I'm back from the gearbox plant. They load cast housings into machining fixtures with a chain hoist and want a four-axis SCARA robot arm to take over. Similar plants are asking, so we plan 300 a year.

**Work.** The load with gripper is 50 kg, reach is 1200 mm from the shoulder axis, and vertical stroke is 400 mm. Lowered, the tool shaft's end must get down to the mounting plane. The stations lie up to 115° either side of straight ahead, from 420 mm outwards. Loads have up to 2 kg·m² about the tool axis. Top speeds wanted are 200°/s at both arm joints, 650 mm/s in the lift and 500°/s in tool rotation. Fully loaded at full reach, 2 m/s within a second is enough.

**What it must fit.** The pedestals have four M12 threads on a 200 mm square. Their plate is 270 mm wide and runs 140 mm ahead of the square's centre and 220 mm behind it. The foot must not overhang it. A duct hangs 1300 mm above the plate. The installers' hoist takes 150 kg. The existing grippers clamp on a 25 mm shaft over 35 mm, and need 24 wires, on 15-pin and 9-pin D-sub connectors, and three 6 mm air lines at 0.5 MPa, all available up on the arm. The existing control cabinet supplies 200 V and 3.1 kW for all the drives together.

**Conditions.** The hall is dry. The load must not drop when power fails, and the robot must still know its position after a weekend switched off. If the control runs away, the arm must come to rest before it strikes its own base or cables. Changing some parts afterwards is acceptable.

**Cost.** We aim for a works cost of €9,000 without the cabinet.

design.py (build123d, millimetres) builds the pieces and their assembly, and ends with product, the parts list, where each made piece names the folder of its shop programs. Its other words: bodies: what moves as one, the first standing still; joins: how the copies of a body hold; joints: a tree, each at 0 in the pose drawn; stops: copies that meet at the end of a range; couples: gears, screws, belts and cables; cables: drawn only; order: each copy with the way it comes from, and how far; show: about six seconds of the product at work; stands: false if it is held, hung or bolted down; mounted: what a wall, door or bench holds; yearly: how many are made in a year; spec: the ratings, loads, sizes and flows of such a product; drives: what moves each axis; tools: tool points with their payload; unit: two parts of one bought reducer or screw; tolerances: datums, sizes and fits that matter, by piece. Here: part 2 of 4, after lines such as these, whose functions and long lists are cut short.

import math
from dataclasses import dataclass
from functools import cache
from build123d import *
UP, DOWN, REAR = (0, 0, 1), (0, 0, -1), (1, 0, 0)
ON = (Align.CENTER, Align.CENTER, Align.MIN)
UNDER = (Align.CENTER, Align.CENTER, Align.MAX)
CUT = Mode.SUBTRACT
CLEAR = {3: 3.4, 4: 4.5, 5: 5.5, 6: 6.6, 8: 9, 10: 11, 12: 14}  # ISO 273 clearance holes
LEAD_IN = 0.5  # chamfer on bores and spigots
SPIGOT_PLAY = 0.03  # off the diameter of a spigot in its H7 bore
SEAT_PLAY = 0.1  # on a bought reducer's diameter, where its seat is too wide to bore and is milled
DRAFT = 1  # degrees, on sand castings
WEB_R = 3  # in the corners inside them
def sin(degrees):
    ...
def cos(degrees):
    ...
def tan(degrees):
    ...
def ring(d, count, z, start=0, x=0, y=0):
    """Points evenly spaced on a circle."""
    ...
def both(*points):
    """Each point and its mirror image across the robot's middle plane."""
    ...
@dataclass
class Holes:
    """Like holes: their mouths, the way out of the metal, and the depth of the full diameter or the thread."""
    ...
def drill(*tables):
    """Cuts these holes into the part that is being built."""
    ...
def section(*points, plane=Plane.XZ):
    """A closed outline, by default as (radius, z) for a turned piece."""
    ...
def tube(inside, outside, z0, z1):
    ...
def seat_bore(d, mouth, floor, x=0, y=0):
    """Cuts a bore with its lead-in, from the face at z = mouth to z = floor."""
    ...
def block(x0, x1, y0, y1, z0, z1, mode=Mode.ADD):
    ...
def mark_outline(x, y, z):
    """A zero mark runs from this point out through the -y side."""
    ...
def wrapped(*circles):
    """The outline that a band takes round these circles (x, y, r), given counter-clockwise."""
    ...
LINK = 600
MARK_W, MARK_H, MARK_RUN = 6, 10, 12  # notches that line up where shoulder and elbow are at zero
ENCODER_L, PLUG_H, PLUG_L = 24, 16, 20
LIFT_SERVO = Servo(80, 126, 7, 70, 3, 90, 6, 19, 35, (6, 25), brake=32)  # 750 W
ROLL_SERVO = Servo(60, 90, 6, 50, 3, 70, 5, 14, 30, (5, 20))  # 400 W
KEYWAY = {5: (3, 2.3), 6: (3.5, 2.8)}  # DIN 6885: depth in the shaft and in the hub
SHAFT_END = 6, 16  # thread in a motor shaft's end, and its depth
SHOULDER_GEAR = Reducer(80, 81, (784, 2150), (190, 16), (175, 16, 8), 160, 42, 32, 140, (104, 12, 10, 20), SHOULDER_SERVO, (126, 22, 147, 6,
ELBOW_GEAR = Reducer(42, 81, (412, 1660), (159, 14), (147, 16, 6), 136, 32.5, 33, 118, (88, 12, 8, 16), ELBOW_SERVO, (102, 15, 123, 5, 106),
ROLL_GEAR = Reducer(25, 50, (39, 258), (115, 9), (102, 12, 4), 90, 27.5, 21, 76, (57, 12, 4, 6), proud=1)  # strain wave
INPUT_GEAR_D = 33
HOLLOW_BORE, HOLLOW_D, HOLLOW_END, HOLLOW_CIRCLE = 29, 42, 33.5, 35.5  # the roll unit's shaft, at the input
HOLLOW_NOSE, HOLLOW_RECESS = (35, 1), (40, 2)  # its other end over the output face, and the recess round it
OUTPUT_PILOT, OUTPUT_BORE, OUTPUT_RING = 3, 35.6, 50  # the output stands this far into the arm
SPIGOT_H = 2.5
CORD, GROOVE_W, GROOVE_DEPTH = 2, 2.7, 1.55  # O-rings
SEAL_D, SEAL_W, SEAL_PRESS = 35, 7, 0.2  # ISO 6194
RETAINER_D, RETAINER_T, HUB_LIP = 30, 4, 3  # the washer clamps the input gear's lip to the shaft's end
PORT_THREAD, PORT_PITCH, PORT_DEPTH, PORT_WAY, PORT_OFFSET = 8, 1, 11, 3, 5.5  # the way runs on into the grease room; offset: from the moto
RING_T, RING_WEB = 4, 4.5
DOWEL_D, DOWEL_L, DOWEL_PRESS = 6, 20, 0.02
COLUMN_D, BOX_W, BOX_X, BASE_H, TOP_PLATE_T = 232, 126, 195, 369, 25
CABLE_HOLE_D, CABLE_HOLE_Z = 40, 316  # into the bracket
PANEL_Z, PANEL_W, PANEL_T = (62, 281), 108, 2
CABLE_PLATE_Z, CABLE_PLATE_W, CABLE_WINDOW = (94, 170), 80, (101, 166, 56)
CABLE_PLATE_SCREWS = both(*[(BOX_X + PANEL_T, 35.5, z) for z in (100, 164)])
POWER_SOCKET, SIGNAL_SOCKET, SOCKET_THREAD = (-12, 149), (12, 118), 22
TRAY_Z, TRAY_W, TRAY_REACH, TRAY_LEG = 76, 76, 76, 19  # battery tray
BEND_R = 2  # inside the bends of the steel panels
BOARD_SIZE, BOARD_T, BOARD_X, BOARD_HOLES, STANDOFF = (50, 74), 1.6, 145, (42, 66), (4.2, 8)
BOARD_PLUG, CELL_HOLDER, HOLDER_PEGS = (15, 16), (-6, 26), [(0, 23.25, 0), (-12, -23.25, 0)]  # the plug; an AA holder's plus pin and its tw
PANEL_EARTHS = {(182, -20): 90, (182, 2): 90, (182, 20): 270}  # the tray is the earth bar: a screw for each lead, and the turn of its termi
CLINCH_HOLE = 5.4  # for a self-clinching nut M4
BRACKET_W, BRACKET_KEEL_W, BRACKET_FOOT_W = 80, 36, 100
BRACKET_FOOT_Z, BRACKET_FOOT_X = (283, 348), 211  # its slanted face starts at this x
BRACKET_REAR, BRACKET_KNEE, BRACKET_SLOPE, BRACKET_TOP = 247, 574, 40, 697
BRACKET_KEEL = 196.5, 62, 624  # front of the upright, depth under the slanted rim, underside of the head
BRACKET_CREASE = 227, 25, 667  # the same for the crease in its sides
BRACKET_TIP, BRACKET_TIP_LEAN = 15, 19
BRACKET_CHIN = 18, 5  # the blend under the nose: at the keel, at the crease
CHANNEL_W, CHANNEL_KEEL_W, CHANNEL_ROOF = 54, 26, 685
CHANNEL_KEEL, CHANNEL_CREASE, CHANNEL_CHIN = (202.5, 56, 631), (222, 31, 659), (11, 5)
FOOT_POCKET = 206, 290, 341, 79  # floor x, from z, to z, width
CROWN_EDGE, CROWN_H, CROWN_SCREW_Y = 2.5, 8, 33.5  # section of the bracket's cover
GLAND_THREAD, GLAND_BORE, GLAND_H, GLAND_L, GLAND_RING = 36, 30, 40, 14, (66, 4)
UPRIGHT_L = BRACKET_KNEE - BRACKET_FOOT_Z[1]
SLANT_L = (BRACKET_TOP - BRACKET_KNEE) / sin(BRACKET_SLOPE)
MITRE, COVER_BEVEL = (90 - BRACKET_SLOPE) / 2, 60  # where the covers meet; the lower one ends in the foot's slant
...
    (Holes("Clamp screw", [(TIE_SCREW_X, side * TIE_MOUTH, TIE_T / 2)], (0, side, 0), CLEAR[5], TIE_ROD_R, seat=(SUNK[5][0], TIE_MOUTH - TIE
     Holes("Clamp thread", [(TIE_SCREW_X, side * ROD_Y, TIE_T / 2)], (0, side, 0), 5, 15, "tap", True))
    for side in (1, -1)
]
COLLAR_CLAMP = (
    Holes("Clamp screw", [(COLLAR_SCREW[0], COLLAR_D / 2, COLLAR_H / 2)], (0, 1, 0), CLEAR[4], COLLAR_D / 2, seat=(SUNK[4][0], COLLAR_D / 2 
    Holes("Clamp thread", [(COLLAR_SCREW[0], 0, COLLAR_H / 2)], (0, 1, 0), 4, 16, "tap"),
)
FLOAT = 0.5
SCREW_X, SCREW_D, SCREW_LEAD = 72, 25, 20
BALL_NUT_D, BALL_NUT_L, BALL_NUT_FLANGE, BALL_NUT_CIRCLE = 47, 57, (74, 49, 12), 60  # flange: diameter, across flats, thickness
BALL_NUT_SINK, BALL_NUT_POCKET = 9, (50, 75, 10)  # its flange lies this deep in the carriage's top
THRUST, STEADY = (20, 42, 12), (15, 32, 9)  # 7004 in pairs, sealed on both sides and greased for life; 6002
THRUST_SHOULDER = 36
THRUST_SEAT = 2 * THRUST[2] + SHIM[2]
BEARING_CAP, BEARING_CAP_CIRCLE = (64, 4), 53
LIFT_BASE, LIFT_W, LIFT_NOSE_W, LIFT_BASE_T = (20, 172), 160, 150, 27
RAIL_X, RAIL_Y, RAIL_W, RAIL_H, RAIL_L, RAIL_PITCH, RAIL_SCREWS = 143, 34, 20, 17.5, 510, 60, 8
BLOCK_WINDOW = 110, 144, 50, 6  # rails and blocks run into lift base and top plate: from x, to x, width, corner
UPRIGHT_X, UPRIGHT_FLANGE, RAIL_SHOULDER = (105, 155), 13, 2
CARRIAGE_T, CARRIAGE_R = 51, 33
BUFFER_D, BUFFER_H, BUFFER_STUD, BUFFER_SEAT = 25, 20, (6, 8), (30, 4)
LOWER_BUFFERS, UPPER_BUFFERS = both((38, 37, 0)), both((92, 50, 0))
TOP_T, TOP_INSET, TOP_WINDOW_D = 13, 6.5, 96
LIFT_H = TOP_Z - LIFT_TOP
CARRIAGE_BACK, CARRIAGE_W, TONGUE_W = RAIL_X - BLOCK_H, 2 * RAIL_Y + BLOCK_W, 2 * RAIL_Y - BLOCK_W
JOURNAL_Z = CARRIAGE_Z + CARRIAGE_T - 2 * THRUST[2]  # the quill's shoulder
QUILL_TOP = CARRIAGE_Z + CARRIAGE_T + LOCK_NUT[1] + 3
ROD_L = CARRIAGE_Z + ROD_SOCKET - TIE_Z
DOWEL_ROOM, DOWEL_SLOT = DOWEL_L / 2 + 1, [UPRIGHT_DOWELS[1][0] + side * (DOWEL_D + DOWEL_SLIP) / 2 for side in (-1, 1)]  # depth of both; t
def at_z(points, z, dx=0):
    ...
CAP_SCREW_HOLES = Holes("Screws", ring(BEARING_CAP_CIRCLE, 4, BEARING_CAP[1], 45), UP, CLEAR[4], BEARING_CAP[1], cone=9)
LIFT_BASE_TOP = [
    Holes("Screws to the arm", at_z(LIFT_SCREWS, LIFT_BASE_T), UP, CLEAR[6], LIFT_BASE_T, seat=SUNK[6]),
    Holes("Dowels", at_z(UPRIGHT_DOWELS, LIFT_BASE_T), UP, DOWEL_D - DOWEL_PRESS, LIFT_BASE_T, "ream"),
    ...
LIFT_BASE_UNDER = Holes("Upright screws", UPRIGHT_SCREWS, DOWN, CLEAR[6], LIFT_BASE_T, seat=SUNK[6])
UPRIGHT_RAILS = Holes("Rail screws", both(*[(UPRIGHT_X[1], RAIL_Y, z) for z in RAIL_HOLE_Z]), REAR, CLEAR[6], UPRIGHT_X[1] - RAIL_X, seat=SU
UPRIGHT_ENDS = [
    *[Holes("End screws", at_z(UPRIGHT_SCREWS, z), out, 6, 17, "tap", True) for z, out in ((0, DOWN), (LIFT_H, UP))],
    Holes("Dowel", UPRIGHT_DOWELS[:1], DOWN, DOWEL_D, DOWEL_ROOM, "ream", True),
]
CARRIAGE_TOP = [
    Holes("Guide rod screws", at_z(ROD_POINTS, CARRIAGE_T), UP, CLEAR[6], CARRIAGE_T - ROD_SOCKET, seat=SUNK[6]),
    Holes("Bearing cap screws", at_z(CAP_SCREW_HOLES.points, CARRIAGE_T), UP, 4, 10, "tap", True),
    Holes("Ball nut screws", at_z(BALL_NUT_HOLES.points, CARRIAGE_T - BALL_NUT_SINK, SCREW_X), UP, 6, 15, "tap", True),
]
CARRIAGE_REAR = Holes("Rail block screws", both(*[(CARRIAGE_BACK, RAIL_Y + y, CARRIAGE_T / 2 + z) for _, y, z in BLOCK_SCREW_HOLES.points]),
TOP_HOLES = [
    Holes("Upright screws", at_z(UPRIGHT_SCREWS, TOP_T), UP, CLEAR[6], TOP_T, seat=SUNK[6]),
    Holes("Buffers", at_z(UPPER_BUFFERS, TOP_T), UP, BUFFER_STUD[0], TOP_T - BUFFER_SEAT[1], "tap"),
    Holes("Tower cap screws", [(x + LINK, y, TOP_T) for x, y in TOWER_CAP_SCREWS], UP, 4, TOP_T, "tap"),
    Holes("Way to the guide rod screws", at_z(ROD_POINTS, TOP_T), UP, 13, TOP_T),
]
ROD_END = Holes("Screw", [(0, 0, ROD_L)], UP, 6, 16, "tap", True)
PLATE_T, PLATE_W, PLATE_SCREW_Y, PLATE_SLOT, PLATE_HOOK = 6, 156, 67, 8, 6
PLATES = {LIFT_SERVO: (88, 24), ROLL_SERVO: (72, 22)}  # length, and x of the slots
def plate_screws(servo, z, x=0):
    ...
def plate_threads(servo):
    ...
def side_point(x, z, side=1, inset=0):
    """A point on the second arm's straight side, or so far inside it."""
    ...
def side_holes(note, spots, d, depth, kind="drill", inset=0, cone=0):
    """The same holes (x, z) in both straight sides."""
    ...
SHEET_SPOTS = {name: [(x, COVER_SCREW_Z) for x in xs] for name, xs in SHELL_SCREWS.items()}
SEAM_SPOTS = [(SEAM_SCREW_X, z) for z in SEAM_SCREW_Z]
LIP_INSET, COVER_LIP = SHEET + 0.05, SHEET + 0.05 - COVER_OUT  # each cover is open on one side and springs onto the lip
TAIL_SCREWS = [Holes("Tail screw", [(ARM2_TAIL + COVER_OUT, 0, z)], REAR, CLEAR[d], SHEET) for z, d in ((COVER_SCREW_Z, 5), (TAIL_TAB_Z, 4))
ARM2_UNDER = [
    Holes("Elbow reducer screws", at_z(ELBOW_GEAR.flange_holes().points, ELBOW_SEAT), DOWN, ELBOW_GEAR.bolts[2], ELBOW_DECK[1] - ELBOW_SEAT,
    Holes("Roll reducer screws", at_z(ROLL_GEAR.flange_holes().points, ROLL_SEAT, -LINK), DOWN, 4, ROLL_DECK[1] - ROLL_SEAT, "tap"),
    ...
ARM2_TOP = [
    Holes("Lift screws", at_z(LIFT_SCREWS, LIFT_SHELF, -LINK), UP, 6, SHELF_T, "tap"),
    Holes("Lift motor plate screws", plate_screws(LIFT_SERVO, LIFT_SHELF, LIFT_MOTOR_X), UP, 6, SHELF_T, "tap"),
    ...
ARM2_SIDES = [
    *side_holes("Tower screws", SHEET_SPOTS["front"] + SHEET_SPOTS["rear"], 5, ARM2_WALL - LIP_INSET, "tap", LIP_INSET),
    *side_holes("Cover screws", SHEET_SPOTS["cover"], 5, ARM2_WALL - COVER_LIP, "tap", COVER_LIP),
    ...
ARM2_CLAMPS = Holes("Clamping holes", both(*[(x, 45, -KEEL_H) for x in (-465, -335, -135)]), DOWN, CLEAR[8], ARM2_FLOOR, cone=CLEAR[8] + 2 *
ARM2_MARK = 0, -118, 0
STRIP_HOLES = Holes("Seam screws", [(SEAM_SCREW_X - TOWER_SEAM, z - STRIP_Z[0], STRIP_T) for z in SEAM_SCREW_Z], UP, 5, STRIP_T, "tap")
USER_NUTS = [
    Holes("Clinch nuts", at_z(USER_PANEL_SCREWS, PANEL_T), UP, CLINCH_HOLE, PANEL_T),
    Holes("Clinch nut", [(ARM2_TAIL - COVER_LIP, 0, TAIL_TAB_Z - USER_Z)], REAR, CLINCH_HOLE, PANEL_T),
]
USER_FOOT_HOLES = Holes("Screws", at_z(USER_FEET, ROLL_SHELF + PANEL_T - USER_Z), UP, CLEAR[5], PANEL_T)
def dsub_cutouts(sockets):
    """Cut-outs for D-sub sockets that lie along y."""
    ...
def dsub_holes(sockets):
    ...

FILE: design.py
def make_cable_plate():
    with BuildPart() as plate:
        with BuildSketch():
            with Locations((0, sum(CABLE_PLATE_Z) / 2)):
                RectangleRounded(CABLE_PLATE_W, CABLE_PLATE_Z[1] - CABLE_PLATE_Z[0], 3)
            with Locations(*[(y, z) for _, y, z in CABLE_PLATE_SCREWS]):
                Circle(CLEAR[4] / 2, mode=CUT)
            with Locations(POWER_SOCKET, SIGNAL_SOCKET):
                Circle(SOCKET_THREAD / 2 + 0.2, mode=CUT)
        extrude(amount=PANEL_T)
    return plate.part


BOARD_POINTS = [(u * BOARD_HOLES[0] / 2, v * BOARD_HOLES[1] / 2, 0) for u in (1, -1) for v in (1, -1)]
TRAY_HOLES = [
    Holes("Standoffs", at_z(BOARD_POINTS, PANEL_T, BOARD_X - BOX_X), UP, STANDOFF[0], PANEL_T),
    Holes("Clinch nuts", [(x - BOX_X, y, PANEL_T) for x, y in PANEL_EARTHS], UP, CLINCH_HOLE, PANEL_T),
]


def make_battery_tray():
    # Welded to the back of the connector panel, so that the cell comes out with it
    with BuildPart() as tray:
        with BuildSketch(Plane.XZ) as angle:
            Polygon((-TRAY_REACH, 0), (0, 0), (0, TRAY_LEG), (-PANEL_T, TRAY_LEG), (-PANEL_T, PANEL_T), (-TRAY_REACH, PANEL_T), align=None)
            fillet(angle.vertices().sort_by_distance((0, 0))[0], BEND_R + PANEL_T)
            fillet(angle.vertices().sort_by_distance((-PANEL_T, PANEL_T))[0], BEND_R)
        extrude(amount=TRAY_W / 2, both=True)
        drill(*TRAY_HOLES)
    return tray.part


def make_battery_board():
    # Keeps the four absolute encoders counting while the cabinet is off
    with BuildPart() as board:
        Box(*BOARD_SIZE, BOARD_T, align=ON)
        drill(Holes("Screws", BOARD_POINTS, DOWN, 3.2, BOARD_T), Holes("Cell holder", HOLDER_PEGS, DOWN, 2.65, BOARD_T))
    return board.part


# ================================================================ cable bracket
def under_rim(depth, x=None, z=None):
    """The point with this x or z that lies so deep under the bracket's slanted rim."""
    if z is None:
        return x, BRACKET_KNEE + (BRACKET_REAR - x) * tan(BRACKET_SLOPE) - depth / cos(BRACKET_SLOPE)
    return BRACKET_REAR - (z - BRACKET_KNEE) / tan(BRACKET_SLOPE) - depth / sin(BRACKET_SLOPE), z


def bracket_side(y, inner, tip, chin, bottom, rim=0, top=BRACKET_TOP):
    """The cranked outline at y: inner is its front, tip how far its nose is set back, chin the radius under it, rim how far it stands over the rim."""
    front, depth, floor = inner
    nose = [(BRACKET_TIP + tip + (BRACKET_TOP - z) * tan(BRACKET_TIP_LEAN), z) for z in (top, floor)]
    rear = BRACKET_REAR + rim
    with BuildSketch(Plane.XZ.offset(-y)) as side:
        Polygon((front, bottom), (rear, bottom), under_rim(-rim, x=rear), under_rim(-rim, z=top), *nose, under_rim(depth, z=floor), under_rim(depth, x=front), align=None)
        fillet(side.vertices().sort_by_distance(nose[1])[0], chin)
    return side.sketch


def foot_side(y, front, low, high, slant=0):
    """The foot's outline at y; slant is how far it stands over the slanted face."""
    rear = [(BRACKET_FOOT_X + ((z - BRACKET_FOOT_Z[0]) * FOOT_RISE.X + slant * FOOT_RISE.length) / FOOT_RISE.Z, z) for z in (low, high)]
    return section((front, low), *rear, (front, high), plane=Plane.XZ.offset(-y))


def bracket_outside(stock=0):
    """With stock on its top and its foot: as it is cast, parting on its middle plane."""
    lean = tan(1.2 * DRAFT) if stock else 0
    with BuildPart() as half:
        sides = []
        rows = (0, BRACKET_KEEL, -2, BRACKET_CHIN[0]), (BRACKET_KEEL_W / 2, BRACKET_KEEL, 0, BRACKET_CHIN[0]), (BRACKET_W / 2, BRACKET_CREASE, 8, BRACKET_CHIN[1])
        for y, (front, depth, floor), tip, chin in rows:
            keel, over = lean * max(BRACKET_KEEL_W / 2 - y, 0), stock + lean * (BRACKET_W / 2 - y)
            sides.append(bracket_side(y, (front - keel, depth + keel, floor - keel), tip, chin, BRACKET_FOOT_Z[1], top=BRACKET_TOP + over))
        loft(sides, ruled=True)
        leans = [(y, tan(1.2 * DRAFT) * (BRACKET_FOOT_W / 2 - y), stock + lean * (BRACKET_FOOT_W / 2 - y)) for y in (0, BRACKET_FOOT_W / 2)]
        loft([foot_side(y, BOX_X - over, BRACKET_FOOT_Z[0] - e, BRACKET_FOOT_Z[1] + e) for y, e, over in leans], ruled=True)
        block(BRACKET_REAR, 2 * BRACKET_REAR, -BRACKET_FOOT_W, BRACKET_FOOT_W, 0, BRACKET_KNEE, CUT)
        mirror(about=Plane.XZ)
    return half.part


def bracket_core(reach=4):
    """The cable channel and the pocket in the foot, both open to the rear."""
    floor, low, high, width = FOOT_POCKET
    with BuildPart() as core:
        keel, crease = (CHANNEL_KEEL, 6, CHANNEL_CHIN[0]), (CHANNEL_CREASE, 12, CHANNEL_CHIN[1])
        rows = (-CHANNEL_W / 2, crease), (-CHANNEL_KEEL_W / 2, keel), (CHANNEL_KEEL_W / 2, keel), (CHANNEL_W / 2, crease)
        loft([bracket_side(y, *row, high - 6, reach, CHANNEL_ROOF) for y, row in rows], ruled=True)
        fillet([e for e in core.edges() if (e @ 0.5).X < BRACKET_REAR and high < (e @ 0.5).Z < under_rim(0, x=(e @ 0.5).X)[1]], WEB_R)
        with BuildPart() as pocket:
            extrude(foot_side(0, floor, low, high, reach), amount=width / 2, both=True)
            fillet([e for e in pocket.edges() if e.bounding_box().min.X < floor + 1], WEB_R)
    return core.part


def make_bracket():
    with BuildPart() as bracket:
        add(bracket_outside())
        add(bracket_core(), mode=CUT)
        with BuildSketch(Plane.YZ.offset(BOX_X)):
            with Locations((0, CABLE_HOLE_Z)):
                Circle(CABLE_HOLE_D / 2)
        extrude(amount=FOOT_POCKET[0] - BOX_X, mode=CUT)
        drill(*BRACKET_HOLES.values())
    return bracket.part


def crown_section():
    """The bracket cover's extruded section: x is its thickness."""
    with BuildSketch() as crown:
        with BuildLine():
            Polyline((CROWN_EDGE, -BRACKET_W / 2), (0, -BRACKET_W / 2), (0, BRACKET_W / 2), (CROWN_EDGE, BRACKET_W / 2))
            ThreePointArc((CROWN_EDGE, BRACKET_W / 2), (CROWN_H, 0), (CROWN_EDGE, -BRACKET_W / 2))
        make_face()
    return crown.sketch


def crown_length(length, start, end, holes):
    """A length of that section along x, its ends mitred by these angles."""
    with BuildPart() as cover:
        with BuildSketch(Plane.YZ.offset(-BRACKET_W)):
            add(crown_section())
        extrude(amount=length + 2 * BRACKET_W)
        high = CROWN_H + 1
        ends = section((-tan(start), -1), (length - tan(end), -1), (length + high * tan(end), high), (high * tan(start), high), plane=Plane.XY)
        extrude(ends, amount=BRACKET_W, both=True, mode=Mode.INTERSECT)
        drill(holes)
    return cover.part


LOWER_COVER_CUT, UPPER_COVER_CUT = (UPRIGHT_L, COVER_BEVEL, MITRE), (SLANT_L, -MITRE, BRACKET_SLOPE - 90)


def make_bracket_lower_cover():
    return crown_length(*LOWER_COVER_CUT, LOWER_COVER_HOLES)


def make_bracket_upper_cover():
    return crown_length(*UPPER_COVER_CUT, UPPER_COVER_HOLES)


def make_bracket_foot_cover():
    with BuildPart() as cover:
        with BuildSketch():
            RectangleRounded(round(FOOT_RISE.length), BRACKET_FOOT_W, 2, align=(Align.MIN, Align.CENTER))
            with Locations(*FOOT_COVER_SCREWS):
                Circle(CLEAR[4] / 2, mode=CUT)
        extrude(amount=SHEET)
    return cover.part


@cache
def make_gland_ring():
    with BuildPart() as washer:
        with BuildSketch():
            Circle(GLAND_RING[0] / 2)
            Circle(GLAND_THREAD / 2 + 0.25, mode=CUT)
        extrude(amount=GLAND_RING[1])
    return washer.part


# ================================================================ shoulder and elbow drives
def motor_flange_holes(gear):
    thick, servo = gear.motor_flange[1], gear.servo
    port = gear.port_side * (servo.frame / 2 + PORT_OFFSET), 0, -thick
    return [
        Holes("Reducer screws", gear.input_points(-thick), DOWN, CLEAR[gear.motor_flange[3]], thick),
        Holes("Motor screws", ring(servo.circle, 4, -thick, 45), DOWN, servo.screw, 2 * servo.screw - 1, "tap", True),
        Holes("Grease port", [port], DOWN, PORT_THREAD, PORT_DEPTH, "tap", True, fine=PORT_PITCH),
        Holes("Grease way", [port], DOWN, PORT_WAY, thick + SPIGOT_H),
    ]


def motor_flange_profiles(gear):
    """Outside and inside as (radius, z), from the reducer's side to the motor's."""
    (spigot, thick, *_), servo, c = gear.motor_flange, gear.servo, LEAD_IN
    rim, spigot, seal, neck, pilot = gear.body / 2 - 1, (spigot - SPIGOT_PLAY) / 2, SEAL_D / 2, servo.shaft / 2 + 2, servo.pilot / 2
    seal_z, pilot_z = SPIGOT_H - SEAL_W, servo.pilot_h + 0.5 - thick
    outside = [(spigot - c, SPIGOT_H), (spigot, SPIGOT_H - c), (spigot, 0), (rim - c, 0), (rim, -c), (rim, c - thick), (rim - c, -thick)]
    inside = [(seal + c, SPIGOT_H), (seal, SPIGOT_H - c), (seal, seal_z), (neck, seal_z), (neck, pilot_z), (pilot, pilot_z), (pilot, c - thick), (pilot + c, -thick)]
    return outside, inside


def motor_flange(gear):
    outside, inside = motor_flange_profiles(gear)
    with BuildPart() as flange:
        revolve(section(*outside, *inside[::-1]), Axis.Z)
        drill(*motor_flange_holes(gear))
    return flange.part


def make_shoulder_motor_flange():
    return motor_flange(SHOULDER_GEAR)


def make_elbow_motor_flange():
    return motor_flange(ELBOW_GEAR)


@cache
def make_retaining_washer():
    with BuildPart() as washer:
        Cylinder(RETAINER_D / 2, RETAINER_T, align=ON)
        chamfer(washer.edges().group_by(Axis.Z)[-1], LEAD_IN)
        Hole(CLEAR[SHAFT_END[0]] / 2)
    return washer.part


def pressure_ring(gear):
    bore, outside = gear.pressure_ring
    with BuildPart() as plate:
        with BuildSketch():
            Circle(outside / 2)
            Circle(bore / 2, mode=CUT)
            with Locations(*at_z(gear.output_holes().points, 0)):
                Circle(CLEAR[gear.output_bolts[2]] / 2, mode=CUT)
        extrude(amount=RING_T)
    return plate.part


def make_shoulder_pressure_ring():
    return pressure_ring(SHOULDER_GEAR)


def make_elbow_pressure_ring():
    return pressure_ring(ELBOW_GEAR)


# ================================================================ first arm
def arm1_section():
    """The bevelled box with bowed sides, about its middle."""
    top, (edge, bevel) = ARM1_H / 2, ARM1_EDGE
    with BuildSketch() as outline:
        with BuildLine():
            Polyline((-edge, top - bevel), (-ARM1_FLAT, top), (ARM1_FLAT, top), (edge, top - bevel))
            Polyline((-edge, bevel - top), (-ARM1_FLAT, -top), (ARM1_FLAT, -top), (edge, bevel - top))
            for side in (1, -1):
                ThreePointArc((side * edge, top - bevel), (side * ARM1_W / 2, 0), (side * edge, bevel - top))
        make_face()
    return outline.sketch


def arm1_plane(past=0):
    """Across the arm, at its front end or so far beyond it."""
    return Plane((-LINK - ARM1_END - past, 0, ARM1_H / 2), (0, 1, 0), REAR)


def peg_boss_plan():
    """Both pegs' bosses, with a rib across the arm and one from each to the shoulder's hub."""
    x = ARM1_PEGS[0][0]
    with BuildSketch() as plan:
        with Locations(*ARM1_PEGS):
            Circle(PEG_BOSS_D / 2)
            Rectangle(-x, PEG_RIB, align=(Align.MIN, Align.CENTER))
        with Locations((x, 0)):
            Rectangle(PEG_RIB, ARM1_W)
        fillet([v for v in plan.vertices() if v.X < 0 and abs(v.Y) < ARM1_ROOM], 2 * WEB_R)
    return plan.sketch


@cache
def arm1_core(past=0):
    """The room in the first arm, open at both ends; it passes either side of the hubs."""
    with BuildPart() as core:
        with BuildSketch(arm1_plane(past)):
            RectangleRounded(2 * ARM1_ROOM, ARM1_H - 2 * ARM1_WALL, ARM1_HAUNCH)
        extrude(amount=LINK + 2 * (ARM1_END + past), dir=REAR)
        for gear, hub in HUBS:
            with Locations(hub):
                Cylinder(gear.well / 2 + HUB_WALL, ARM1_H, align=ON, mode=CUT)
            fillet(core.edges(Select.NEW), WEB_R)
        with Locations((EYE_X, 0, ARM1_H)):
            Cylinder(EYE_BOSS[0] / 2, EYE_BOSS[1], align=UNDER, mode=CUT)
        fillet(core.edges(Select.NEW), WEB_R)
        extrude(peg_boss_plan(), amount=PEG_BOSS_H, dir=UP, mode=CUT)
        fillet(core.edges(Select.NEW), WEB_R - 0.5)
    return core.part


def well_core(gear, past=0):
    """The well in a hub, from its cast floor to the lid."""
    with BuildPart() as core:
        with Locations((0, 0, HUB_FLOOR + HUB_STEP)):
            Cylinder(gear.well / 2, ARM1_H + past - HUB_FLOOR - HUB_STEP, align=ON)
        fillet(core.edges().group_by(Axis.Z)[0], WEB_R)
    return core.part


def make_first_arm():
    with BuildPart() as arm:
        with BuildSketch(arm1_plane()):
            add(arm1_section())
        extrude(amount=LINK + 2 * ARM1_END, dir=REAR)
        add(arm1_core(), mode=CUT)
        for gear, hub in HUBS:
            add(hub * well_core(gear), mode=CUT)
            with Locations(hub * Pos(0, 0, HUB_FLOOR)):
                Cylinder(gear.ring_seat / 2, HUB_STEP, align=ON, mode=CUT)
        seat_bore(SHOULDER_GEAR.output + SEAT_PLAY, 0, OUTPUT_PILOT)
        seat_bore(ELBOW_GEAR.output + SEAT_PLAY, ARM1_H, ARM1_H - OUTPUT_PILOT, -LINK)
        for x, y, _ in ARM1_PEGS:
            seat_bore(PEG_D, 0, PEG_SHANK, x, y)
        for mark, way in zip(ARM1_MARKS, (UP, DOWN)):
            extrude(mark_outline(*mark), amount=MARK_H, dir=way, mode=CUT)
        drill(*ARM1_UNDER, *ARM1_TOP, *ARM1_ENDS)
    return arm.part


def corner_notches(x, y, radius):
    """Four notches for screw heads: all that lies beyond x and y."""
    with BuildSketch() as notches:
        with GridLocations(2 * x + 40, 2 * y + 40, 2, 2):
            RectangleRounded(40, 40, radius)
    return notches.sketch


CAP_NOTCHES = CAP_NOTCH[0], ARM1_H / 2 - CAP_NOTCH[1], CAP_NOTCH[2]
CAP_RADIUS = ((ARM1_W / 2) ** 2 + (CAP_CROWN - CAP_EDGE) ** 2) / (2 * (CAP_CROWN - CAP_EDGE))
LID_NOTCHES = LID_SCREW - LID_NOTCH / 2, LID_SCREW - LID_NOTCH / 2, LID_NOTCH / 2


@cache
def make_end_cap():
    with BuildPart() as cap:
        extrude(arm1_section(), amount=CAP_CROWN + 1, dir=UP)
        with Locations(Location((0, 0, CAP_CROWN - CAP_RADIUS), (90, 0, 0))):
            Cylinder(CAP_RADIUS, 2 * ARM1_H, mode=Mode.INTERSECT)
        with BuildSketch(Plane.XY.offset(CAP_FLOOR)):
            add(corner_notches(*CAP_NOTCHES))
        extrude(amount=CAP_CROWN, mode=CUT)
        drill(CAP_HOLES)
    return cap.part


def lid_outline():
    with BuildSketch() as outline:
        RectangleRounded(LID_W, LID_W, LID_R)
    return outline.sketch


@cache
def make_lid():
    with BuildPart() as lid:
        extrude(lid_outline(), amount=LID_H + 1)
        with Locations(Location((0, 0, LID_H - LID_DOME), (90, 0, 0))):
            Sphere(LID_DOME, mode=Mode.INTERSECT)
        with BuildSketch(Plane.XY.offset(LID_FLOOR)):
            add(corner_notches(*LID_NOTCHES))
        extrude(amount=LID_H, mode=CUT)
        drill(LID_HOLES)
    return lid.part

@cache
def make_stop_peg():
    # The drive's peak presses on it with 6 kN. In a crash it bends, at 80 to 125 kN; it would shear at 240
    top = PEG_SHANK + PEG_H
    with BuildPart() as peg:
        Cylinder((PEG_D - SPIGOT_PLAY) / 2, top, align=ON)
        chamfer(peg.edges().group_by(Axis.Z)[0], LEAD_IN)
        Cylinder(PEG_THREAD / 2, PEG_STEM, align=UNDER)
        chamfer(peg.edges().group_by(Axis.Z)[0] + peg.edges().group_by(Axis.Z)[-1], 1)
        revolve(tube(PEG_RELIEF[0], PEG_D, -PEG_RELIEF[1], 0), Axis.Z, mode=CUT)
        hexagon(PEG_SOCKET[0], top - PEG_SOCKET[1], top, CUT)
        drill(Holes("Room for the broach's chips", [(0, 0, top)], UP, PEG_SOCKET[0], PEG_SOCKET[1] + 2, blind=True))
    return peg.part


# ================================================================ second arm
NOSE_TURN, TAIL_TURN = 180 - 2 * SIDE_ANGLE, 90 + SIDE_ANGLE - HIP_ANGLE
SIDE_START = ARM2_NOSE + NOSE_R * (1 - sin(SIDE_ANGLE))  # where the nose runs into the straight sides
SIDE_END = ARM2_TAIL - TAIL_R * (1 - cos(TAIL_TURN)) - HIP_FLAT * sin(TAIL_TURN) - HIP_R * (sin(SIDE_ANGLE) + cos(TAIL_TURN))
TOWER_SIDE_END = TOWER_BACK - TOWER_R * (1 + sin(SIDE_ANGLE))


def side_plan(end, bends, inset):
    """Round the nose, along the straight sides to x = end, and on through bends: (radius, angle, straight after it)."""
    with BuildSketch() as plan:
        with BuildLine():
            start = side_point(SIDE_START, 0, 1, inset)
            last = Line(start, side_point(end, 0, 1, inset))
            for radius, angle, straight in bends:
                last = JernArc(last @ 1, last % 1, radius - inset, -angle)
                if straight:
                    last = Line(last @ 1, last @ 1 + (last % 1) * straight)
            mirror(about=Plane.XZ)
            Line(last @ 1, ((last @ 1).X, -(last @ 1).Y))
            ThreePointArc(start, (ARM2_NOSE + inset, 0), (start[0], -start[1]))
        make_face()
    return plan.sketch


ARM2_BENDS, TOWER_BENDS = ((HIP_R, HIP_ANGLE, HIP_FLAT), (TAIL_R, TAIL_TURN, 0)), ((TOWER_R, 90 + SIDE_ANGLE, 0),)


@cache
def arm2_plan(inset=0, z=0):
    return Pos(0, 0, z) * side_plan(SIDE_END, ARM2_BENDS, inset)


@cache
def tower_plan(inset=0, z=0):
    return Pos(0, 0, z) * side_plan(TOWER_SIDE_END, TOWER_BENDS, inset)


def lip_plan():
    """The lip that the covers are screwed to: set in under the tower, standing out behind it."""
    foot, centre = side_point(LIP_STEP, 0, 1, LIP_INSET), side_point(LIP_STEP, 0, 1, LIP_INSET - LIP_STEP_R)
    turn = math.degrees(math.acos(1 - (LIP_INSET - COVER_LIP) / LIP_STEP_R))
    with BuildSketch() as front:
        with BuildLine():
            ramp = CenterArc(centre, LIP_STEP_R, SIDE_ANGLE - 90, turn)
            Polyline(ramp @ 1, ((ramp @ 1).X, LINK), (2 * ARM2_NOSE, LINK), (2 * ARM2_NOSE, 0), (foot[0], 0), foot)
        make_face()
        mirror(about=Plane.XZ)
    with BuildSketch() as plan:
        add(arm2_plan(COVER_LIP))
        add(front.sketch, mode=CUT)
        add(arm2_plan(LIP_INSET))
    return plan.sketch


def keel_plan(inset, z):
    with BuildSketch(Plane.XY.offset(z)) as plan:
        with Locations((sum(KEEL) / 2, 0)):
            RectangleRounded(KEEL[1] - KEEL[0] - 2 * inset, KEEL_W - 2 * inset, 24 - inset)
    return plan.sketch


@cache
def arm2_outside():
    """The body up to the covers' seam, where the mould parts."""
    with BuildPart() as body:
        loft([arm2_plan(SEAM * tan(DRAFT), 0), arm2_plan(0, SEAM)], ruled=True)
        fillet(body.edges().group_by(Axis.Z)[0], 3)
        loft([keel_plan(0, 0), keel_plan(KEEL_H, -KEEL_H)], ruled=True)
    return body.part


def tail_pad(stock=0):
    """The seat of the screw in the tail; with stock, as it is cast, and drawn toward the parting."""
    flank = TAIL_PAD_W / 2 + (SEAM - TAIL_PLUG_Z) * tan(2 * DRAFT)
    with BuildPart() as pad:
        with BuildSketch(Plane.YZ.offset(ARM2_TAIL - COVER_LIP + stock)):
            with BuildLine():
                Polyline((-TAIL_PAD_W / 2, TAIL_PLUG_Z), (-flank, SEAM), (flank, SEAM), (TAIL_PAD_W / 2, TAIL_PLUG_Z))
                ThreePointArc((TAIL_PAD_W / 2, TAIL_PLUG_Z), (0, TAIL_PLUG_Z - TAIL_PAD_W / 2), (-TAIL_PAD_W / 2, TAIL_PLUG_Z))
            make_face()
        extrude(amount=-ARM2_WALL / 2 - stock, dir=REAR)
    return pad.part


def arm2_inside(z):
    """How far the wall's inside lies within the seam's outline at this height."""
    return ARM2_WALL + max(SEAM - z, 0) * tan(DRAFT)


@cache
def arm2_core(stock=0):
    """The room in the second arm; with stock, as it is cast."""
    wide = 150
    with BuildPart() as core:
        loft([arm2_plan(arm2_inside(z), z) for z in (ARM2_FLOOR, SEAM, SEAM + LIP_H + stock + 1)], ruled=True)
        fillet(core.edges().group_by(Axis.Z)[0], 4)
        loft([keel_plan(4, ARM2_FLOOR), keel_plan(4 + KEEL_H, ARM2_FLOOR - KEEL_H)], ruled=True)
        decks = [(ARM2_NOSE, *ROLL_DECK), (ARM2_TAIL, *ELBOW_DECK)]
        for x0, x1, top in decks + [(x - RIB_T / 2, x + RIB_T / 2, RIB_H) for x in RIBS]:
            block(x0, x1, -wide, wide, -KEEL_H, top, CUT)
            fillet(core.edges(Select.NEW), WEB_R)
        with Locations((ARM2_PEG, 0, ARM2_PEG_Z)):
            Cylinder(PEG_BOSS_D / 2, PEG_BOSS_H, align=ON, mode=CUT)
        for x0, x1, y, top in SHELVES:
            for side in (1, -1):
                block(x0, x1, side * y, side * wide, top - SHELF_T, top + stock, CUT)
                fillet(core.edges(Select.NEW).group_by(Axis.Z)[0], WEB_R)
        with BuildSketch(Plane.XY.offset(ELBOW_SEAT - 2)) as recess:  # under the elbow's deck
            add(arm2_plan(ARM2_WALL + 1))
            with Locations((ELBOW_DECK[0] + ARM2_WALL, 0)):
                Rectangle(2 * wide, 2 * wide, align=(Align.MIN, Align.CENTER), mode=Mode.INTERSECT)
            fillet(recess.vertices().group_by(Axis.X)[0], 2 * WEB_R)
        extrude(amount=ELBOW_SEAT + 2, dir=DOWN)
        fillet(core.edges(Select.LAST).group_by(Axis.Z)[-1], 2)
        Cylinder(ELBOW_GEAR.body / 2 - stock, ELBOW_DECK[1], align=ON)
        with Locations((-LINK, 0, -4)):
            Cylinder(ROLL_RELIEF / 2 - stock, ROLL_SEAT + 4 - stock, align=ON)
            Cylinder(ROLL_GEAR.body / 2 - stock, ROLL_DECK[1] + 4, align=ON)
    return core.part


def make_second_arm():
    with BuildPart() as arm:
        add(arm2_outside())
        add(tail_pad())
        extrude(Pos(0, 0, SEAM) * lip_plan(), amount=LIP_H, dir=UP)
        add(arm2_core(), mode=CUT)
        Cylinder(ELBOW_RELIEF / 2, ELBOW_SEAT, align=ON, mode=CUT)
        seat_bore(ELBOW_GEAR.body + SEAT_PLAY, ELBOW_SEAT, ELBOW_DECK[1])
        seat_bore(ROLL_GEAR.body, ROLL_SEAT, ROLL_DECK[1], -LINK)
        for x, y, _ in ROD_POINTS:
            seat_bore(BUSH_D, 0, ROLL_DECK[1], x - LINK, y)
        with Locations((ARM2_PEG, 0, -KEEL_H)):
            Cylinder(PEG_SPOT[0] / 2, PEG_SPOT[1], align=ON, mode=CUT)
        seat_bore(PEG_D, ARM2_PEG_Z, ARM2_PEG_Z + PEG_SHANK, ARM2_PEG)
        extrude(mark_outline(*ARM2_MARK), amount=MARK_H, dir=UP, mode=CUT)
        drill(ARM2_CLAMPS, *ARM2_UNDER, *ARM2_TOP, *ARM2_SIDES)
    return arm.part


# ================================================================ covers of the second arm
def wall(plan, x0, x1, top, out=0):
    """A rolled sheet that stands on the seam, between two x."""
    with BuildPart() as sheet:
        with BuildSketch(Plane.XY.offset(SEAM)):
            add(plan(-out))
            add(plan(SHEET - out), mode=CUT)
            with Locations(((x0 + x1) / 2, 0)):
                Rectangle(x1 - x0, LINK, mode=Mode.INTERSECT)
        extrude(amount=top - SEAM, dir=UP)
    return sheet.part


FRONT_SHELL_END, REAR_SHELL_START, REAR_SHELL_LEG = TOWER_SEAM - SHEET_GAP, TOWER_SEAM + SHEET_GAP, (COVER_FRONT, COVER_H - COVER_LAP)


def make_tower_front_shell():
    with BuildPart() as shell:
        add(wall(tower_plan, ARM2_NOSE - 1, FRONT_SHELL_END, TOWER_H))
        drill(*side_holes("Screws", SHEET_SPOTS["front"] + SEAM_SPOTS, CLEAR[5], SHEET))
    return shell.part


def make_tower_rear_shell():
    with BuildPart() as shell:
        add(wall(tower_plan, REAR_SHELL_START, 0, TOWER_H))
        block(REAR_SHELL_LEG[0], 0, -LINK, LINK, 0, REAR_SHELL_LEG[1], CUT)  # it straddles the lift's base
        drill(*side_holes("Screws", SHEET_SPOTS["rear"], CLEAR[5], SHEET))
    return shell.part


def seam_strip_blank():
    with BuildSketch() as blank:
        RectangleRounded(STRIP_W, STRIP_Z[1] - STRIP_Z[0], 2, align=(Align.CENTER, Align.MIN))
    return blank.sketch


@cache
def make_seam_strip():
    # Welded into the rear shell; the front shell is screwed to it
    with BuildPart() as strip:
        extrude(seam_strip_blank(), amount=STRIP_T)
        drill(STRIP_HOLES)
    return strip.part


def make_tower_cap():
    with BuildPart() as cap:
        with BuildSketch():
            add(tower_plan())
            with Locations(*TOWER_CAP_SCREWS):
                Circle(CLEAR[4] / 2, mode=CUT)
        extrude(amount=SHEET, dir=UP)
    return cap.part


def make_motor_cover_wall():
    with BuildPart() as cover:
        add(wall(arm2_plan, COVER_FRONT, 2 * ARM2_TAIL, COVER_H - COVER_TOP_T, COVER_OUT))
        drill(*side_holes("Screws", SHEET_SPOTS["cover"], CLEAR[5], SHEET, inset=-COVER_OUT), *TAIL_SCREWS)
    return cover.part


def rounded_plate(x0, x1, width, corner):
    with BuildSketch() as plate:
        with Locations(((x0 + x1) / 2, 0)):
            RectangleRounded(x1 - x0, width, corner)
    return plate.sketch


def make_motor_cover_top():
    with BuildPart() as top:
        with BuildSketch():
            add(arm2_plan(-COVER_OUT))
            with Locations((TOWER_BACK - COVER_HORN, 0)):
                Rectangle(LINK, LINK, align=(Align.MAX, Align.CENTER), mode=CUT)
            add(tower_plan(-2 * SHEET_GAP), mode=CUT)
            add(rounded_plate(*USER_WINDOW), mode=CUT)
            with Locations(*USER_PANEL_SCREWS):
                Circle(CLEAR[4] / 2, mode=CUT)
        extrude(amount=COVER_TOP_T, dir=UP)
    return top.part


def user_panel_cutouts():
    with BuildSketch() as cutouts:
        Circle(GLAND_THREAD / 2 + 0.25)
        with Locations(*USER_AIR):
            Circle(UNION_THREAD / 2 + 0.2)
        with Locations(LAMP, BUTTON):
            Circle(PILOT_THREAD / 2 + 0.2)
        add(dsub_cutouts(USER_DSUBS))
    return cutouts.sketch


def bent(plane, *corners):
    """The section of a steel panel whose middle runs through these points, bent square at each."""
    with BuildSketch(plane) as strip:
        with BuildLine():
            FilletPolyline(*corners, radius=BEND_R + PANEL_T / 2)
        trace(line_width=PANEL_T)
    return strip.sketch


def make_user_panel():
    # A bridge over the elbow motor, so that the casting carries the conduit and the cover only closes round it
    half = PANEL_T / 2
    leg, foot, tail = USER_SPAN / 2 - half, ROLL_SHELF - USER_Z + half, ARM2_TAIL - COVER_LIP - half
    toe = USER_SPAN / 2 + USER_FOOT
    with BuildPart() as panel:
        extrude(rounded_plate(*USER_PANEL), amount=PANEL_T)
        extrude(bent(Plane.YZ.offset(USER_LEGS[0]), (-toe, foot), (-leg, foot), (-leg, half), (leg, half), (leg, foot), (toe, foot)), amount=USER_LEGS[1] - USER_LEGS[0], dir=REAR)
        extrude(bent(Plane.XZ, (USER_PANEL[1], half), (tail, half), (tail, PANEL_T - USER_TAB[1])), amount=USER_TAB[0] / 2, both=True)
        extrude(user_panel_cutouts(), amount=PANEL_T, dir=UP, mode=CUT)
        drill(dsub_holes(USER_DSUBS), *USER_NUTS, USER_FOOT_HOLES)
    return panel.part


# ================================================================ quill
def pair(x, y, r):
    """Two circles for wrapped(), either side of the middle."""
    return (x, -y, r), (x, y, r)


def housing_outline():
    return wrapped((0, 0, HOUSING_R), *pair(*HOUSING_CORNER))


def make_nose_housing():
    with BuildPart() as housing:
        extrude(housing_outline(), amount=HOUSING_H, dir=DOWN)
        Cylinder(HOUSING_POCKET / 2, HOUSING_H - HOUSING_FLOOR, align=UNDER, mode=CUT)  # the spline nut's flange turns in here
        Cylinder(HOUSING_BORE / 2, HOUSING_H, align=UNDER, mode=CUT)
        with Locations(*ROD_POINTS):
            Cylinder(HOUSING_BUSH_ROOM[0] / 2, HOUSING_BUSH_ROOM[1], align=UNDER, mode=CUT)
        drill(*HOUSING_HOLES)
    return housing.part


def adapter_profiles():
    """Outside, bore and the room for the reducer's shaft as (radius, z), from the spline nut's side to the reducer's."""
    rim, spigot, pilot, c, top = ROLL_GEAR.output / 2, (HOLLOW_RECESS[0] - SPIGOT_PLAY) / 2, NUT_D / 2, LEAD_IN, ADAPTER_T + ADAPTER_SPIGOT
    room, floor = HOLLOW_NOSE[0] / 2 + 0.5, ADAPTER_T - HOLLOW_NOSE[1] - 1
    outside = [(rim - c, 0), (rim, c), (rim, ADAPTER_T - c), (rim - c, ADAPTER_T), (spigot, ADAPTER_T), (spigot, top - c), (spigot - c, top)]
    inside = [(pilot + c, 0), (pilot, c), (pilot, NUT_PILOT + 0.5), (ADAPTER_BORE / 2, NUT_PILOT + 0.5)]
    return outside, inside, [(ADAPTER_BORE / 2, floor), (room, floor), (room, top)]


def make_spline_adapter():
    # Joins the spline nut to the roll reducer's output
    outside, inside, room = adapter_profiles()
    with BuildPart() as adapter:
        revolve(section(*outside, *room[::-1], *inside[::-1]), Axis.Z)
        drill(*ADAPTER_HOLES)
    return adapter.part


def tie_outline():
    rods, corners = pair(ROD_X, ROD_Y, TIE_ROD_R), pair(*TIE_CORNER)
    return wrapped((0, 0, TIE_R), rods[0], *corners, rods[1])


TIE_SHOULDER = 41  # clears the bearing's inner ring


def make_tie_plate():
    with BuildPart() as plate:
        extrude(tie_outline(), amount=TIE_T, dir=UP)
        seat_bore(TIE_BEARING[1], TIE_T, TIE_BEARING_Z)
        Cylinder(TIE_SHOULDER / 2, TIE_T, align=ON, mode=CUT)
        with Locations((0, 0, TIE_BEARING_Z + TIE_BEARING[2])):
            Cylinder(TIE_CLIP[0] / 2, TIE_CLIP[1], align=ON, mode=CUT)
        drill(TIE_RODS, *TIE_CLAMPS[0], *TIE_CLAMPS[1])
        for _, y, _ in ROD_POINTS:
            block(ROD_X, 2 * ROD_X, y - TIE_SLIT / 2, y + TIE_SLIT / 2, 0, TIE_T, CUT)
    return plate.part


def make_stop_collar():
    with BuildPart() as collar:
        Cylinder(COLLAR_D / 2, COLLAR_H, align=ON)
        Hole(QUILL_D / 2)
        chamfer(collar.edges().filter_by(GeomType.CIRCLE), LEAD_IN)
        drill(*COLLAR_CLAMP)
        block(0, COLLAR_D, -COLLAR_SLIT / 2, COLLAR_SLIT / 2, 0, COLLAR_H, CUT)
    return collar.part


@cache
def make_guide_rod():
    # Ground and chromed shaft, 16 h6
    with BuildPart() as rod:
        Cylinder(ROD_D / 2, ROD_L, align=ON)
        chamfer(rod.edges().filter_by(GeomType.CIRCLE), 1)
        drill(ROD_END)
    return rod.part


# ================================================================ lift
def lift_base_outline():
    r = 4
    nose, waist, rear = pair(LIFT_BASE[0] + r, LIFT_NOSE_W / 2 - r, r), pair(UPRIGHT_X[0], LIFT_W / 2 - r, r), pair(LIFT_BASE[1] - r, LIFT_W / 2 - r, r)
    return wrapped(nose[0], waist[0], *rear, waist[1], nose[1])


def block_window(side, inset=0):
    x0, x1, width, corner = BLOCK_WINDOW
    return Pos(0, side * RAIL_Y) * rounded_plate(x0 + inset, x1 - inset, width - 2 * inset, max(corner - inset, 0.5))


def make_lift_base():
    with BuildPart() as base:
        extrude(lift_base_outline(), amount=LIFT_BASE_T)
        seat_bore(THRUST[1], LIFT_BASE_T, LIFT_BASE_T - THRUST_SEAT, SCREW_X)
        with Locations((SCREW_X, 0)):
            Cylinder(THRUST_SHOULDER / 2, LIFT_BASE_T, align=ON, mode=CUT)
        with Locations(*at_z(LOWER_BUFFERS, LIFT_BASE_T)):
            Cylinder(BUFFER_SEAT[0] / 2, BUFFER_SEAT[1], align=UNDER, mode=CUT)
        for side in (1, -1):
            extrude(block_window(side), amount=LIFT_BASE_T, mode=CUT)
        drill(*LIFT_BASE_TOP, LIFT_BASE_UNDER)
    return base.part


RAIL_LAND = RAIL_W / 2 - RAIL_Y + 2 * FLOAT, RAIL_Y - RAIL_W / 2  # between the rails: only the one at +y lies against it


def make_upright():
    inside = LIFT_W / 2 - UPRIGHT_FLANGE
    with BuildPart() as upright:
        block(*UPRIGHT_X, -LIFT_W / 2, LIFT_W / 2, 0, LIFT_H)
        block(UPRIGHT_X[0], RAIL_X, -inside, inside, 0, LIFT_H, CUT)
        block(RAIL_X - RAIL_SHOULDER, RAIL_X, *RAIL_LAND, 0, LIFT_H)
        block(*DOWEL_SLOT, -LIFT_W / 2, -inside, 0, DOWEL_ROOM, CUT)
        drill(UPRIGHT_RAILS, *UPRIGHT_ENDS)
    return upright.part


def carriage_outline():
    rods, corners = pair(ROD_X, ROD_Y, CARRIAGE_W / 2 - ROD_Y), pair(CARRIAGE_BACK + RAIL_SHOULDER - 1, CARRIAGE_W / 2 - 1, 1)
    return wrapped((0, 0, CARRIAGE_R), rods[0], *corners, rods[1])


def ball_nut_pocket(inset=0):
    length, width, corner = BALL_NUT_POCKET
    return rounded_plate(SCREW_X - length / 2 + inset, SCREW_X + length / 2 - inset, width - 2 * inset, max(corner - inset, 1))


def make_carriage():
    with BuildPart() as carriage:
        extrude(carriage_outline(), amount=CARRIAGE_T, dir=UP)
        for side in (1, -1):  # the blocks' seats, with a tongue between them that sets both square
            block(CARRIAGE_BACK, RAIL_X, side * TONGUE_W / 2, side * CARRIAGE_W, 0, CARRIAGE_T, CUT)
        seat_bore(THRUST[1], CARRIAGE_T, CARRIAGE_T - THRUST_SEAT)
        Cylinder(THRUST_SHOULDER / 2, CARRIAGE_T, align=ON, mode=CUT)
        extrude(Pos(0, 0, CARRIAGE_T) * ball_nut_pocket(), amount=BALL_NUT_SINK, dir=DOWN, mode=CUT)
        with Locations((SCREW_X, 0)):
            Cylinder((BALL_NUT_D + FLOAT) / 2, CARRIAGE_T, align=ON, mode=CUT)
        for x, y, _ in ROD_POINTS:
            seat_bore(ROD_D + FLOAT, 0, ROD_SOCKET, x, y)
        drill(*CARRIAGE_TOP, CARRIAGE_REAR)
    return carriage.part


def top_outline():
    notch, y = (STRIP_W + 22, 40, 10), side_point(TOWER_SEAM - STRIP_W / 2, 0, 1, SHEET + STRIP_T + 1)[1]
    with BuildSketch() as outline:
        add(Pos(LINK, 0) * tower_plan(TOP_INSET))
        with Locations(*both((LINK + TOWER_SEAM, y + notch[1] / 2, 0))):  # the seam strips pass here
            RectangleRounded(*notch, mode=CUT)
    return outline.sketch


def make_lift_top_plate():
    with BuildPart() as plate:
        extrude(top_outline(), amount=TOP_T, dir=UP)
        Cylinder(TOP_WINDOW_D / 2, TOP_T, align=ON, mode=CUT)  # over the quill's bore and lock nut
        seat_bore(STEADY[1], TOP_T, 0, SCREW_X)
        with Locations(*UPPER_BUFFERS):
            Cylinder(BUFFER_SEAT[0] / 2, BUFFER_SEAT[1], align=ON, mode=CUT)
        for side in (1, -1):
            extrude(block_window(side), amount=TOP_T, mode=CUT)
        drill(*TOP_HOLES)
    return plate.part


def bearing_cap_blank():
    with BuildSketch() as blank:
        Circle(BEARING_CAP[0] / 2)
        Circle(THRUST_SHOULDER / 2, mode=CUT)
    return blank.sketch


@cache
def make_bearing_cap():
    with BuildPart() as cap:
        extrude(bearing_cap_blank(), amount=BEARING_CAP[1])
        drill(CAP_SCREW_HOLES)
    return cap.part


def motor_plate_blank(servo):
    """Its slots let the motor slide; a spring balance, hooked in the two round holes, sets the belt's tension."""
    with BuildSketch() as blank:
        RectangleRounded(PLATES[servo][0], PLATE_W, 5)
        Circle(servo.pilot / 2 + 0.15, mode=CUT)
        with Locations(*plate_screws(servo, 0)):
            SlotCenterToCenter(PLATE_SLOT, CLEAR[6], mode=CUT)
        with Locations(*both((PLATES[servo][0] / 2 - 1.5 * PLATE_HOOK, PLATE_SCREW_Y - 3 * PLATE_HOOK, 0))):
            Circle(PLATE_HOOK / 2, mode=CUT)
    return blank.sketch


def motor_plate(servo):
    with BuildPart() as plate:
        extrude(motor_plate_blank(servo), amount=PLATE_T)
        drill(plate_threads(servo))
    return plate.part


def make_lift_motor_plate():
    return motor_plate(LIFT_SERVO)


def make_roll_motor_plate():
    return motor_plate(ROLL_SERVO)


# ================================================================ bought: servo motors and reducers
def key_z(servo):
    return servo.shaft_l - 1 - servo.key[1] / 2


def keyway(shaft, width, length, z):
    """Cuts the seat for a parallel key into the +x side of a shaft."""
    with BuildSketch(Plane((shaft / 2 - KEYWAY[width][0], 0, z), UP, REAR)) as seat:
        SlotOverall(length, width)
    extrude(seat.sketch, amount=width, mode=CUT)


def hub_keyway(bore, width, z0, z1):
    block(0, bore / 2 + KEYWAY[width][1], -width / 2, width / 2, z0, z1, CUT)


def servo_section(servo, z, relieved=True):
    with BuildSketch(Plane.XY.offset(z)) as outline:
        Rectangle(servo.frame, servo.frame)
        Circle(servo.frame * 0.635, mode=Mode.INTERSECT)
        if relieved:  # for the flange's screws
            corner = servo.circle / 2 * cos(45) - servo.screw
            add(corner_notches(corner, corner, servo.screw), mode=CUT)
    return outline.sketch


def servo_holes(servo):
    return Holes("Screws", ring(servo.circle, 4, -servo.flange, 45), DOWN, CLEAR[servo.screw], servo.flange)


def make_servo_stator(servo):
    length = servo.length - ENCODER_L - servo.brake
    with BuildPart() as stator:
        extrude(servo_section(servo, 0, False), amount=-servo.flange)
        extrude(servo_section(servo, 0), amount=-length)
        Cylinder((servo.pilot - SPIGOT_PLAY) / 2, servo.pilot_h, align=ON)
        chamfer(stator.edges().group_by(Axis.Z)[-1], LEAD_IN)
        revolve(tube(0, servo.frame / 2 + 1, 9 - length, -13), Axis.Z, mode=CUT)
        Hole(servo.shaft / 2 + 0.03)
        drill(servo_holes(servo))
    return stator.part


def make_servo_rotor(servo):
    length = servo.length - ENCODER_L - servo.brake
    with BuildPart() as rotor:
        revolve(tube(0, servo.shaft, 12 - servo.length, servo.shaft_l), Axis.Z)
        chamfer(rotor.edges().group_by(Axis.Z)[-1], LEAD_IN)
        revolve(tube(0, servo.frame / 2, 9.1 - length, -13.1), Axis.Z)  # magnets
        keyway(servo.shaft, *servo.key, key_z(servo))
        drill(shaft_thread(servo))
    return rotor.part


def shaft_thread(servo):
    return Holes("Shaft end", [(0, 0, servo.shaft_l)], UP, SHAFT_END[0] if servo.shaft > 14 else 5, SHAFT_END[1], "tap")


def make_servo_brake(servo):
    with BuildPart() as brake:
        extrude(servo_section(servo, ENCODER_L - servo.length), amount=servo.brake)
        Hole(servo.shaft / 2 + 0.5)
    return brake.part


def make_servo_encoder(servo):
    with BuildPart() as encoder:
        extrude(servo_section(servo, -servo.length), amount=ENCODER_L)
        chamfer(encoder.edges().group_by(Axis.Z)[0], 1.5)
        revolve(tube(0, servo.shaft + 1, 11 - servo.length, 0), Axis.Z, mode=CUT)
    return encoder.part


def make_servo_plugs(servo):
    with BuildPart() as plugs:
        for x, _, z in servo.outlets:
            block(servo.frame / 2, x - 5, -11, 11, z - PLUG_L / 2, z + PLUG_L / 2)
            with Locations(Location((x, 0, z), (0, 90, 0))):
                Cylinder(6, 5, align=UNDER)
    return plugs.part


def reducer_dowel(gear):
    return gear.output_bolts[0] / 2, 0, gear.face


def reducer_shell(gear, *inside):
    """A unit's housing as (radius, z); inside runs down from its main bearing to the input's face."""
    body, rim, top, low, seat = (gear.body - SPIGOT_PLAY) / 2, gear.flange[0] / 2, gear.face - gear.proud, -gear.depth, gear.output / 2 + 0.1
    return section((body - 1, low), (body, low + 1), (body, 0), (rim, 0), (rim, gear.flange[1]), (body, gear.flange[1]), (body, top - 1), (body - 1, top), (seat, top), (seat, 6), *inside)


def reducer_hub(gear, *inside):
    """A unit's output as (radius, z); inside runs from its bore out to its main bearing."""
    rim = (gear.output - SPIGOT_PLAY) / 2
    return section((rim, 6.1), (rim, gear.face - LEAD_IN), (rim - LEAD_IN, gear.face), (OUTPUT_BORE / 2, gear.face), *inside)

def make_reducer_case(gear):
    # Pin ring and the main bearings' outer races, without pins and balls
    mouth, low, middle = gear.motor_flange[0] / 2, -gear.depth, gear.motor_flange[4] + CORD
    with BuildPart() as case:
        revolve(reducer_shell(gear, (mouth, 6), (mouth, low)), Axis.Z)
        revolve(tube(middle - GROOVE_W, middle + GROOVE_W, low, low + GROOVE_DEPTH), Axis.Z, mode=CUT)
        drill(gear.flange_holes(), gear.input_holes())
    return case.part


def make_reducer_carrier(gear):
    # The output with its cranks, spur gears and cycloid discs, as one piece
    inner, low = gear.motor_flange[0] / 2 - 0.1, 4 - gear.depth
    with BuildPart() as carrier:
        revolve(reducer_hub(gear, (OUTPUT_BORE / 2, low), (inner, low), (inner, 6.1)), Axis.Z)
        revolve(tube(OUTPUT_RING + CORD - GROOVE_W, OUTPUT_RING + CORD + GROOVE_W, gear.face - GROOVE_DEPTH, gear.face), Axis.Z, mode=CUT)
        drill(gear.output_holes(), Holes("Dowel", [reducer_dowel(gear)], UP, DOWEL_D - DOWEL_PRESS, DOWEL_L / 2))
    return carrier.part


def make_input_gear(gear):
    # Comes with its unit, bored for the motor's shaft; without teeth
    low = 4 - gear.depth
    with BuildPart() as pinion:
        revolve(tube(0, INPUT_GEAR_D, low, gear.hub_end), Axis.Z)
        revolve(tube(0, gear.servo.shaft, low, gear.shaft_end), Axis.Z, mode=CUT)
        Hole(SHAFT_END[0] / 2 + 1)
        hub_keyway(gear.servo.shaft, gear.servo.key[0], low, gear.shaft_end)
    return pinion.part


def make_circular_spline(gear):
    # With the outer ring of the crossed roller bearing, without teeth and rollers
    low, cup, mouth = -gear.depth, gear.cup, HOLLOW_D / 2 + 0.1
    with BuildPart() as housing:
        revolve(reducer_shell(gear, (cup + 3, 6), (cup + 3, low / 2), (cup + 0.2, low / 2), (cup + 0.2, low + 3), (mouth, low + 3), (mouth, low)), Axis.Z)
        drill(gear.flange_holes())
    return housing.part


def make_flexspline(gear):
    # The cup on the inner ring of the crossed roller bearing
    cup, lip = gear.cup, 4 - gear.depth
    with BuildPart() as output:
        revolve(reducer_hub(gear, (OUTPUT_BORE / 2, 6.1), (cup - 1, 6.1), (cup - 1, lip), (cup, lip), (cup, 6.1)), Axis.Z)
        drill(gear.output_holes())
        seat_bore(HOLLOW_RECESS[0], gear.face, gear.face - HOLLOW_RECESS[1])
    return output.part


def make_wave_generator(gear):
    low = 4 - gear.depth
    with BuildPart() as generator:
        revolve(tube(0, 2 * gear.cup - 2.3, low, low + gear.size / 3), Axis.Z)
        revolve(tube(0, HOLLOW_D - SPIGOT_PLAY, -HOLLOW_END, low), Axis.Z)
        revolve(tube(0, HOLLOW_NOSE[0], low, gear.face + HOLLOW_NOSE[1]), Axis.Z)
        Hole(HOLLOW_BORE / 2)
        drill(gear.input_holes())
    return generator.part


@cache
def make_o_ring(bore):
    with BuildPart() as o_ring:
        Torus((bore + CORD) / 2, CORD / 2)
    return o_ring.part


@cache
def make_shaft_seal(shaft):
    lip, rim = shaft / 2, (SEAL_D + SEAL_PRESS) / 2
    with BuildPart() as seal:
        revolve(section((lip + 1, 0), (rim, 0), (rim, SEAL_W), (rim - 1.5, SEAL_W), (rim - 1.5, 1.5), (lip + 2.5, 1.5), (lip + 2.5, SEAL_W - 1), (lip + 1, SEAL_W - 1), (lip, SEAL_W - 2), (lip, SEAL_W - 2.5)), Axis.Z)
    return seal.part


@cache
def make_key(width, length):
    """It lies along z, its bottom on x = 0."""
    with BuildPart() as key:
        with BuildSketch(Plane((0, 0, 0), UP, REAR)):
            SlotOverall(length, width)
        extrude(amount=width)
    return key.part


# ================================================================ bought: guides, screw, bearings and belts
SPLINE_ROWS = ring(QUILL_D + 1, 4, 0, 45)


def make_quill():
    # Hollow ball spline shaft, bought with its ends machined
    with BuildPart() as quill:
        revolve(tube(0, QUILL_D, QUILL_TIP, JOURNAL_Z), Axis.Z)
        revolve(tube(0, THRUST[0], JOURNAL_Z, QUILL_TOP), Axis.Z)
        revolve(tube(0, QUILL_D + TIE_PRESS, TIE_Z + TIE_BEARING_Z, TIE_Z + TIE_BEARING_Z + TIE_BEARING[2]), Axis.Z)
        chamfer(quill.edges().group_by(Axis.Z)[0] + quill.edges().group_by(Axis.Z)[-1], 1)
        Hole(QUILL_BORE / 2)
        with Locations(*at_z(SPLINE_ROWS, SPLINE_FROM)):
            Cylinder(SPLINE_BALL / 2 + 0.02, JOURNAL_Z - SPLINE_FROM, align=ON, mode=CUT)
        start, length, depth = TOOL_FLAT
        block(QUILL_D / 2 - depth, QUILL_D, -QUILL_D, QUILL_D, QUILL_TIP + start, QUILL_TIP + start + length, CUT)
        with Locations(Plane((QUILL_D / 2 - depth, 0, QUILL_TIP + start + length / 2), z_dir=REAR)):
            Cone(0, TOOL_CONE / 2, TOOL_CONE / 2, align=UNDER, mode=CUT)
    return quill.part


def make_spline_nut():
    with BuildPart() as nut:
        revolve(tube(0, NUT_D - SPIGOT_PLAY, -NUT_L, NUT_PILOT), Axis.Z)
        chamfer(nut.edges().filter_by(GeomType.CIRCLE), 1)
        Cylinder(NUT_FLANGE[0] / 2, NUT_FLANGE[1], align=UNDER)
        Hole(QUILL_D / 2 + 0.1)
        with Locations(*at_z(SPLINE_ROWS, -6)):  # the rows of balls
            Cylinder(SPLINE_BALL / 2, NUT_L - 12, align=UNDER)
        drill(NUT_HOLES, Holes("Oil hole", [(NUT_D / 2 * cos(245), NUT_D / 2 * sin(245), -26)], (cos(245), sin(245), 0), 3, 4))
    return nut.part
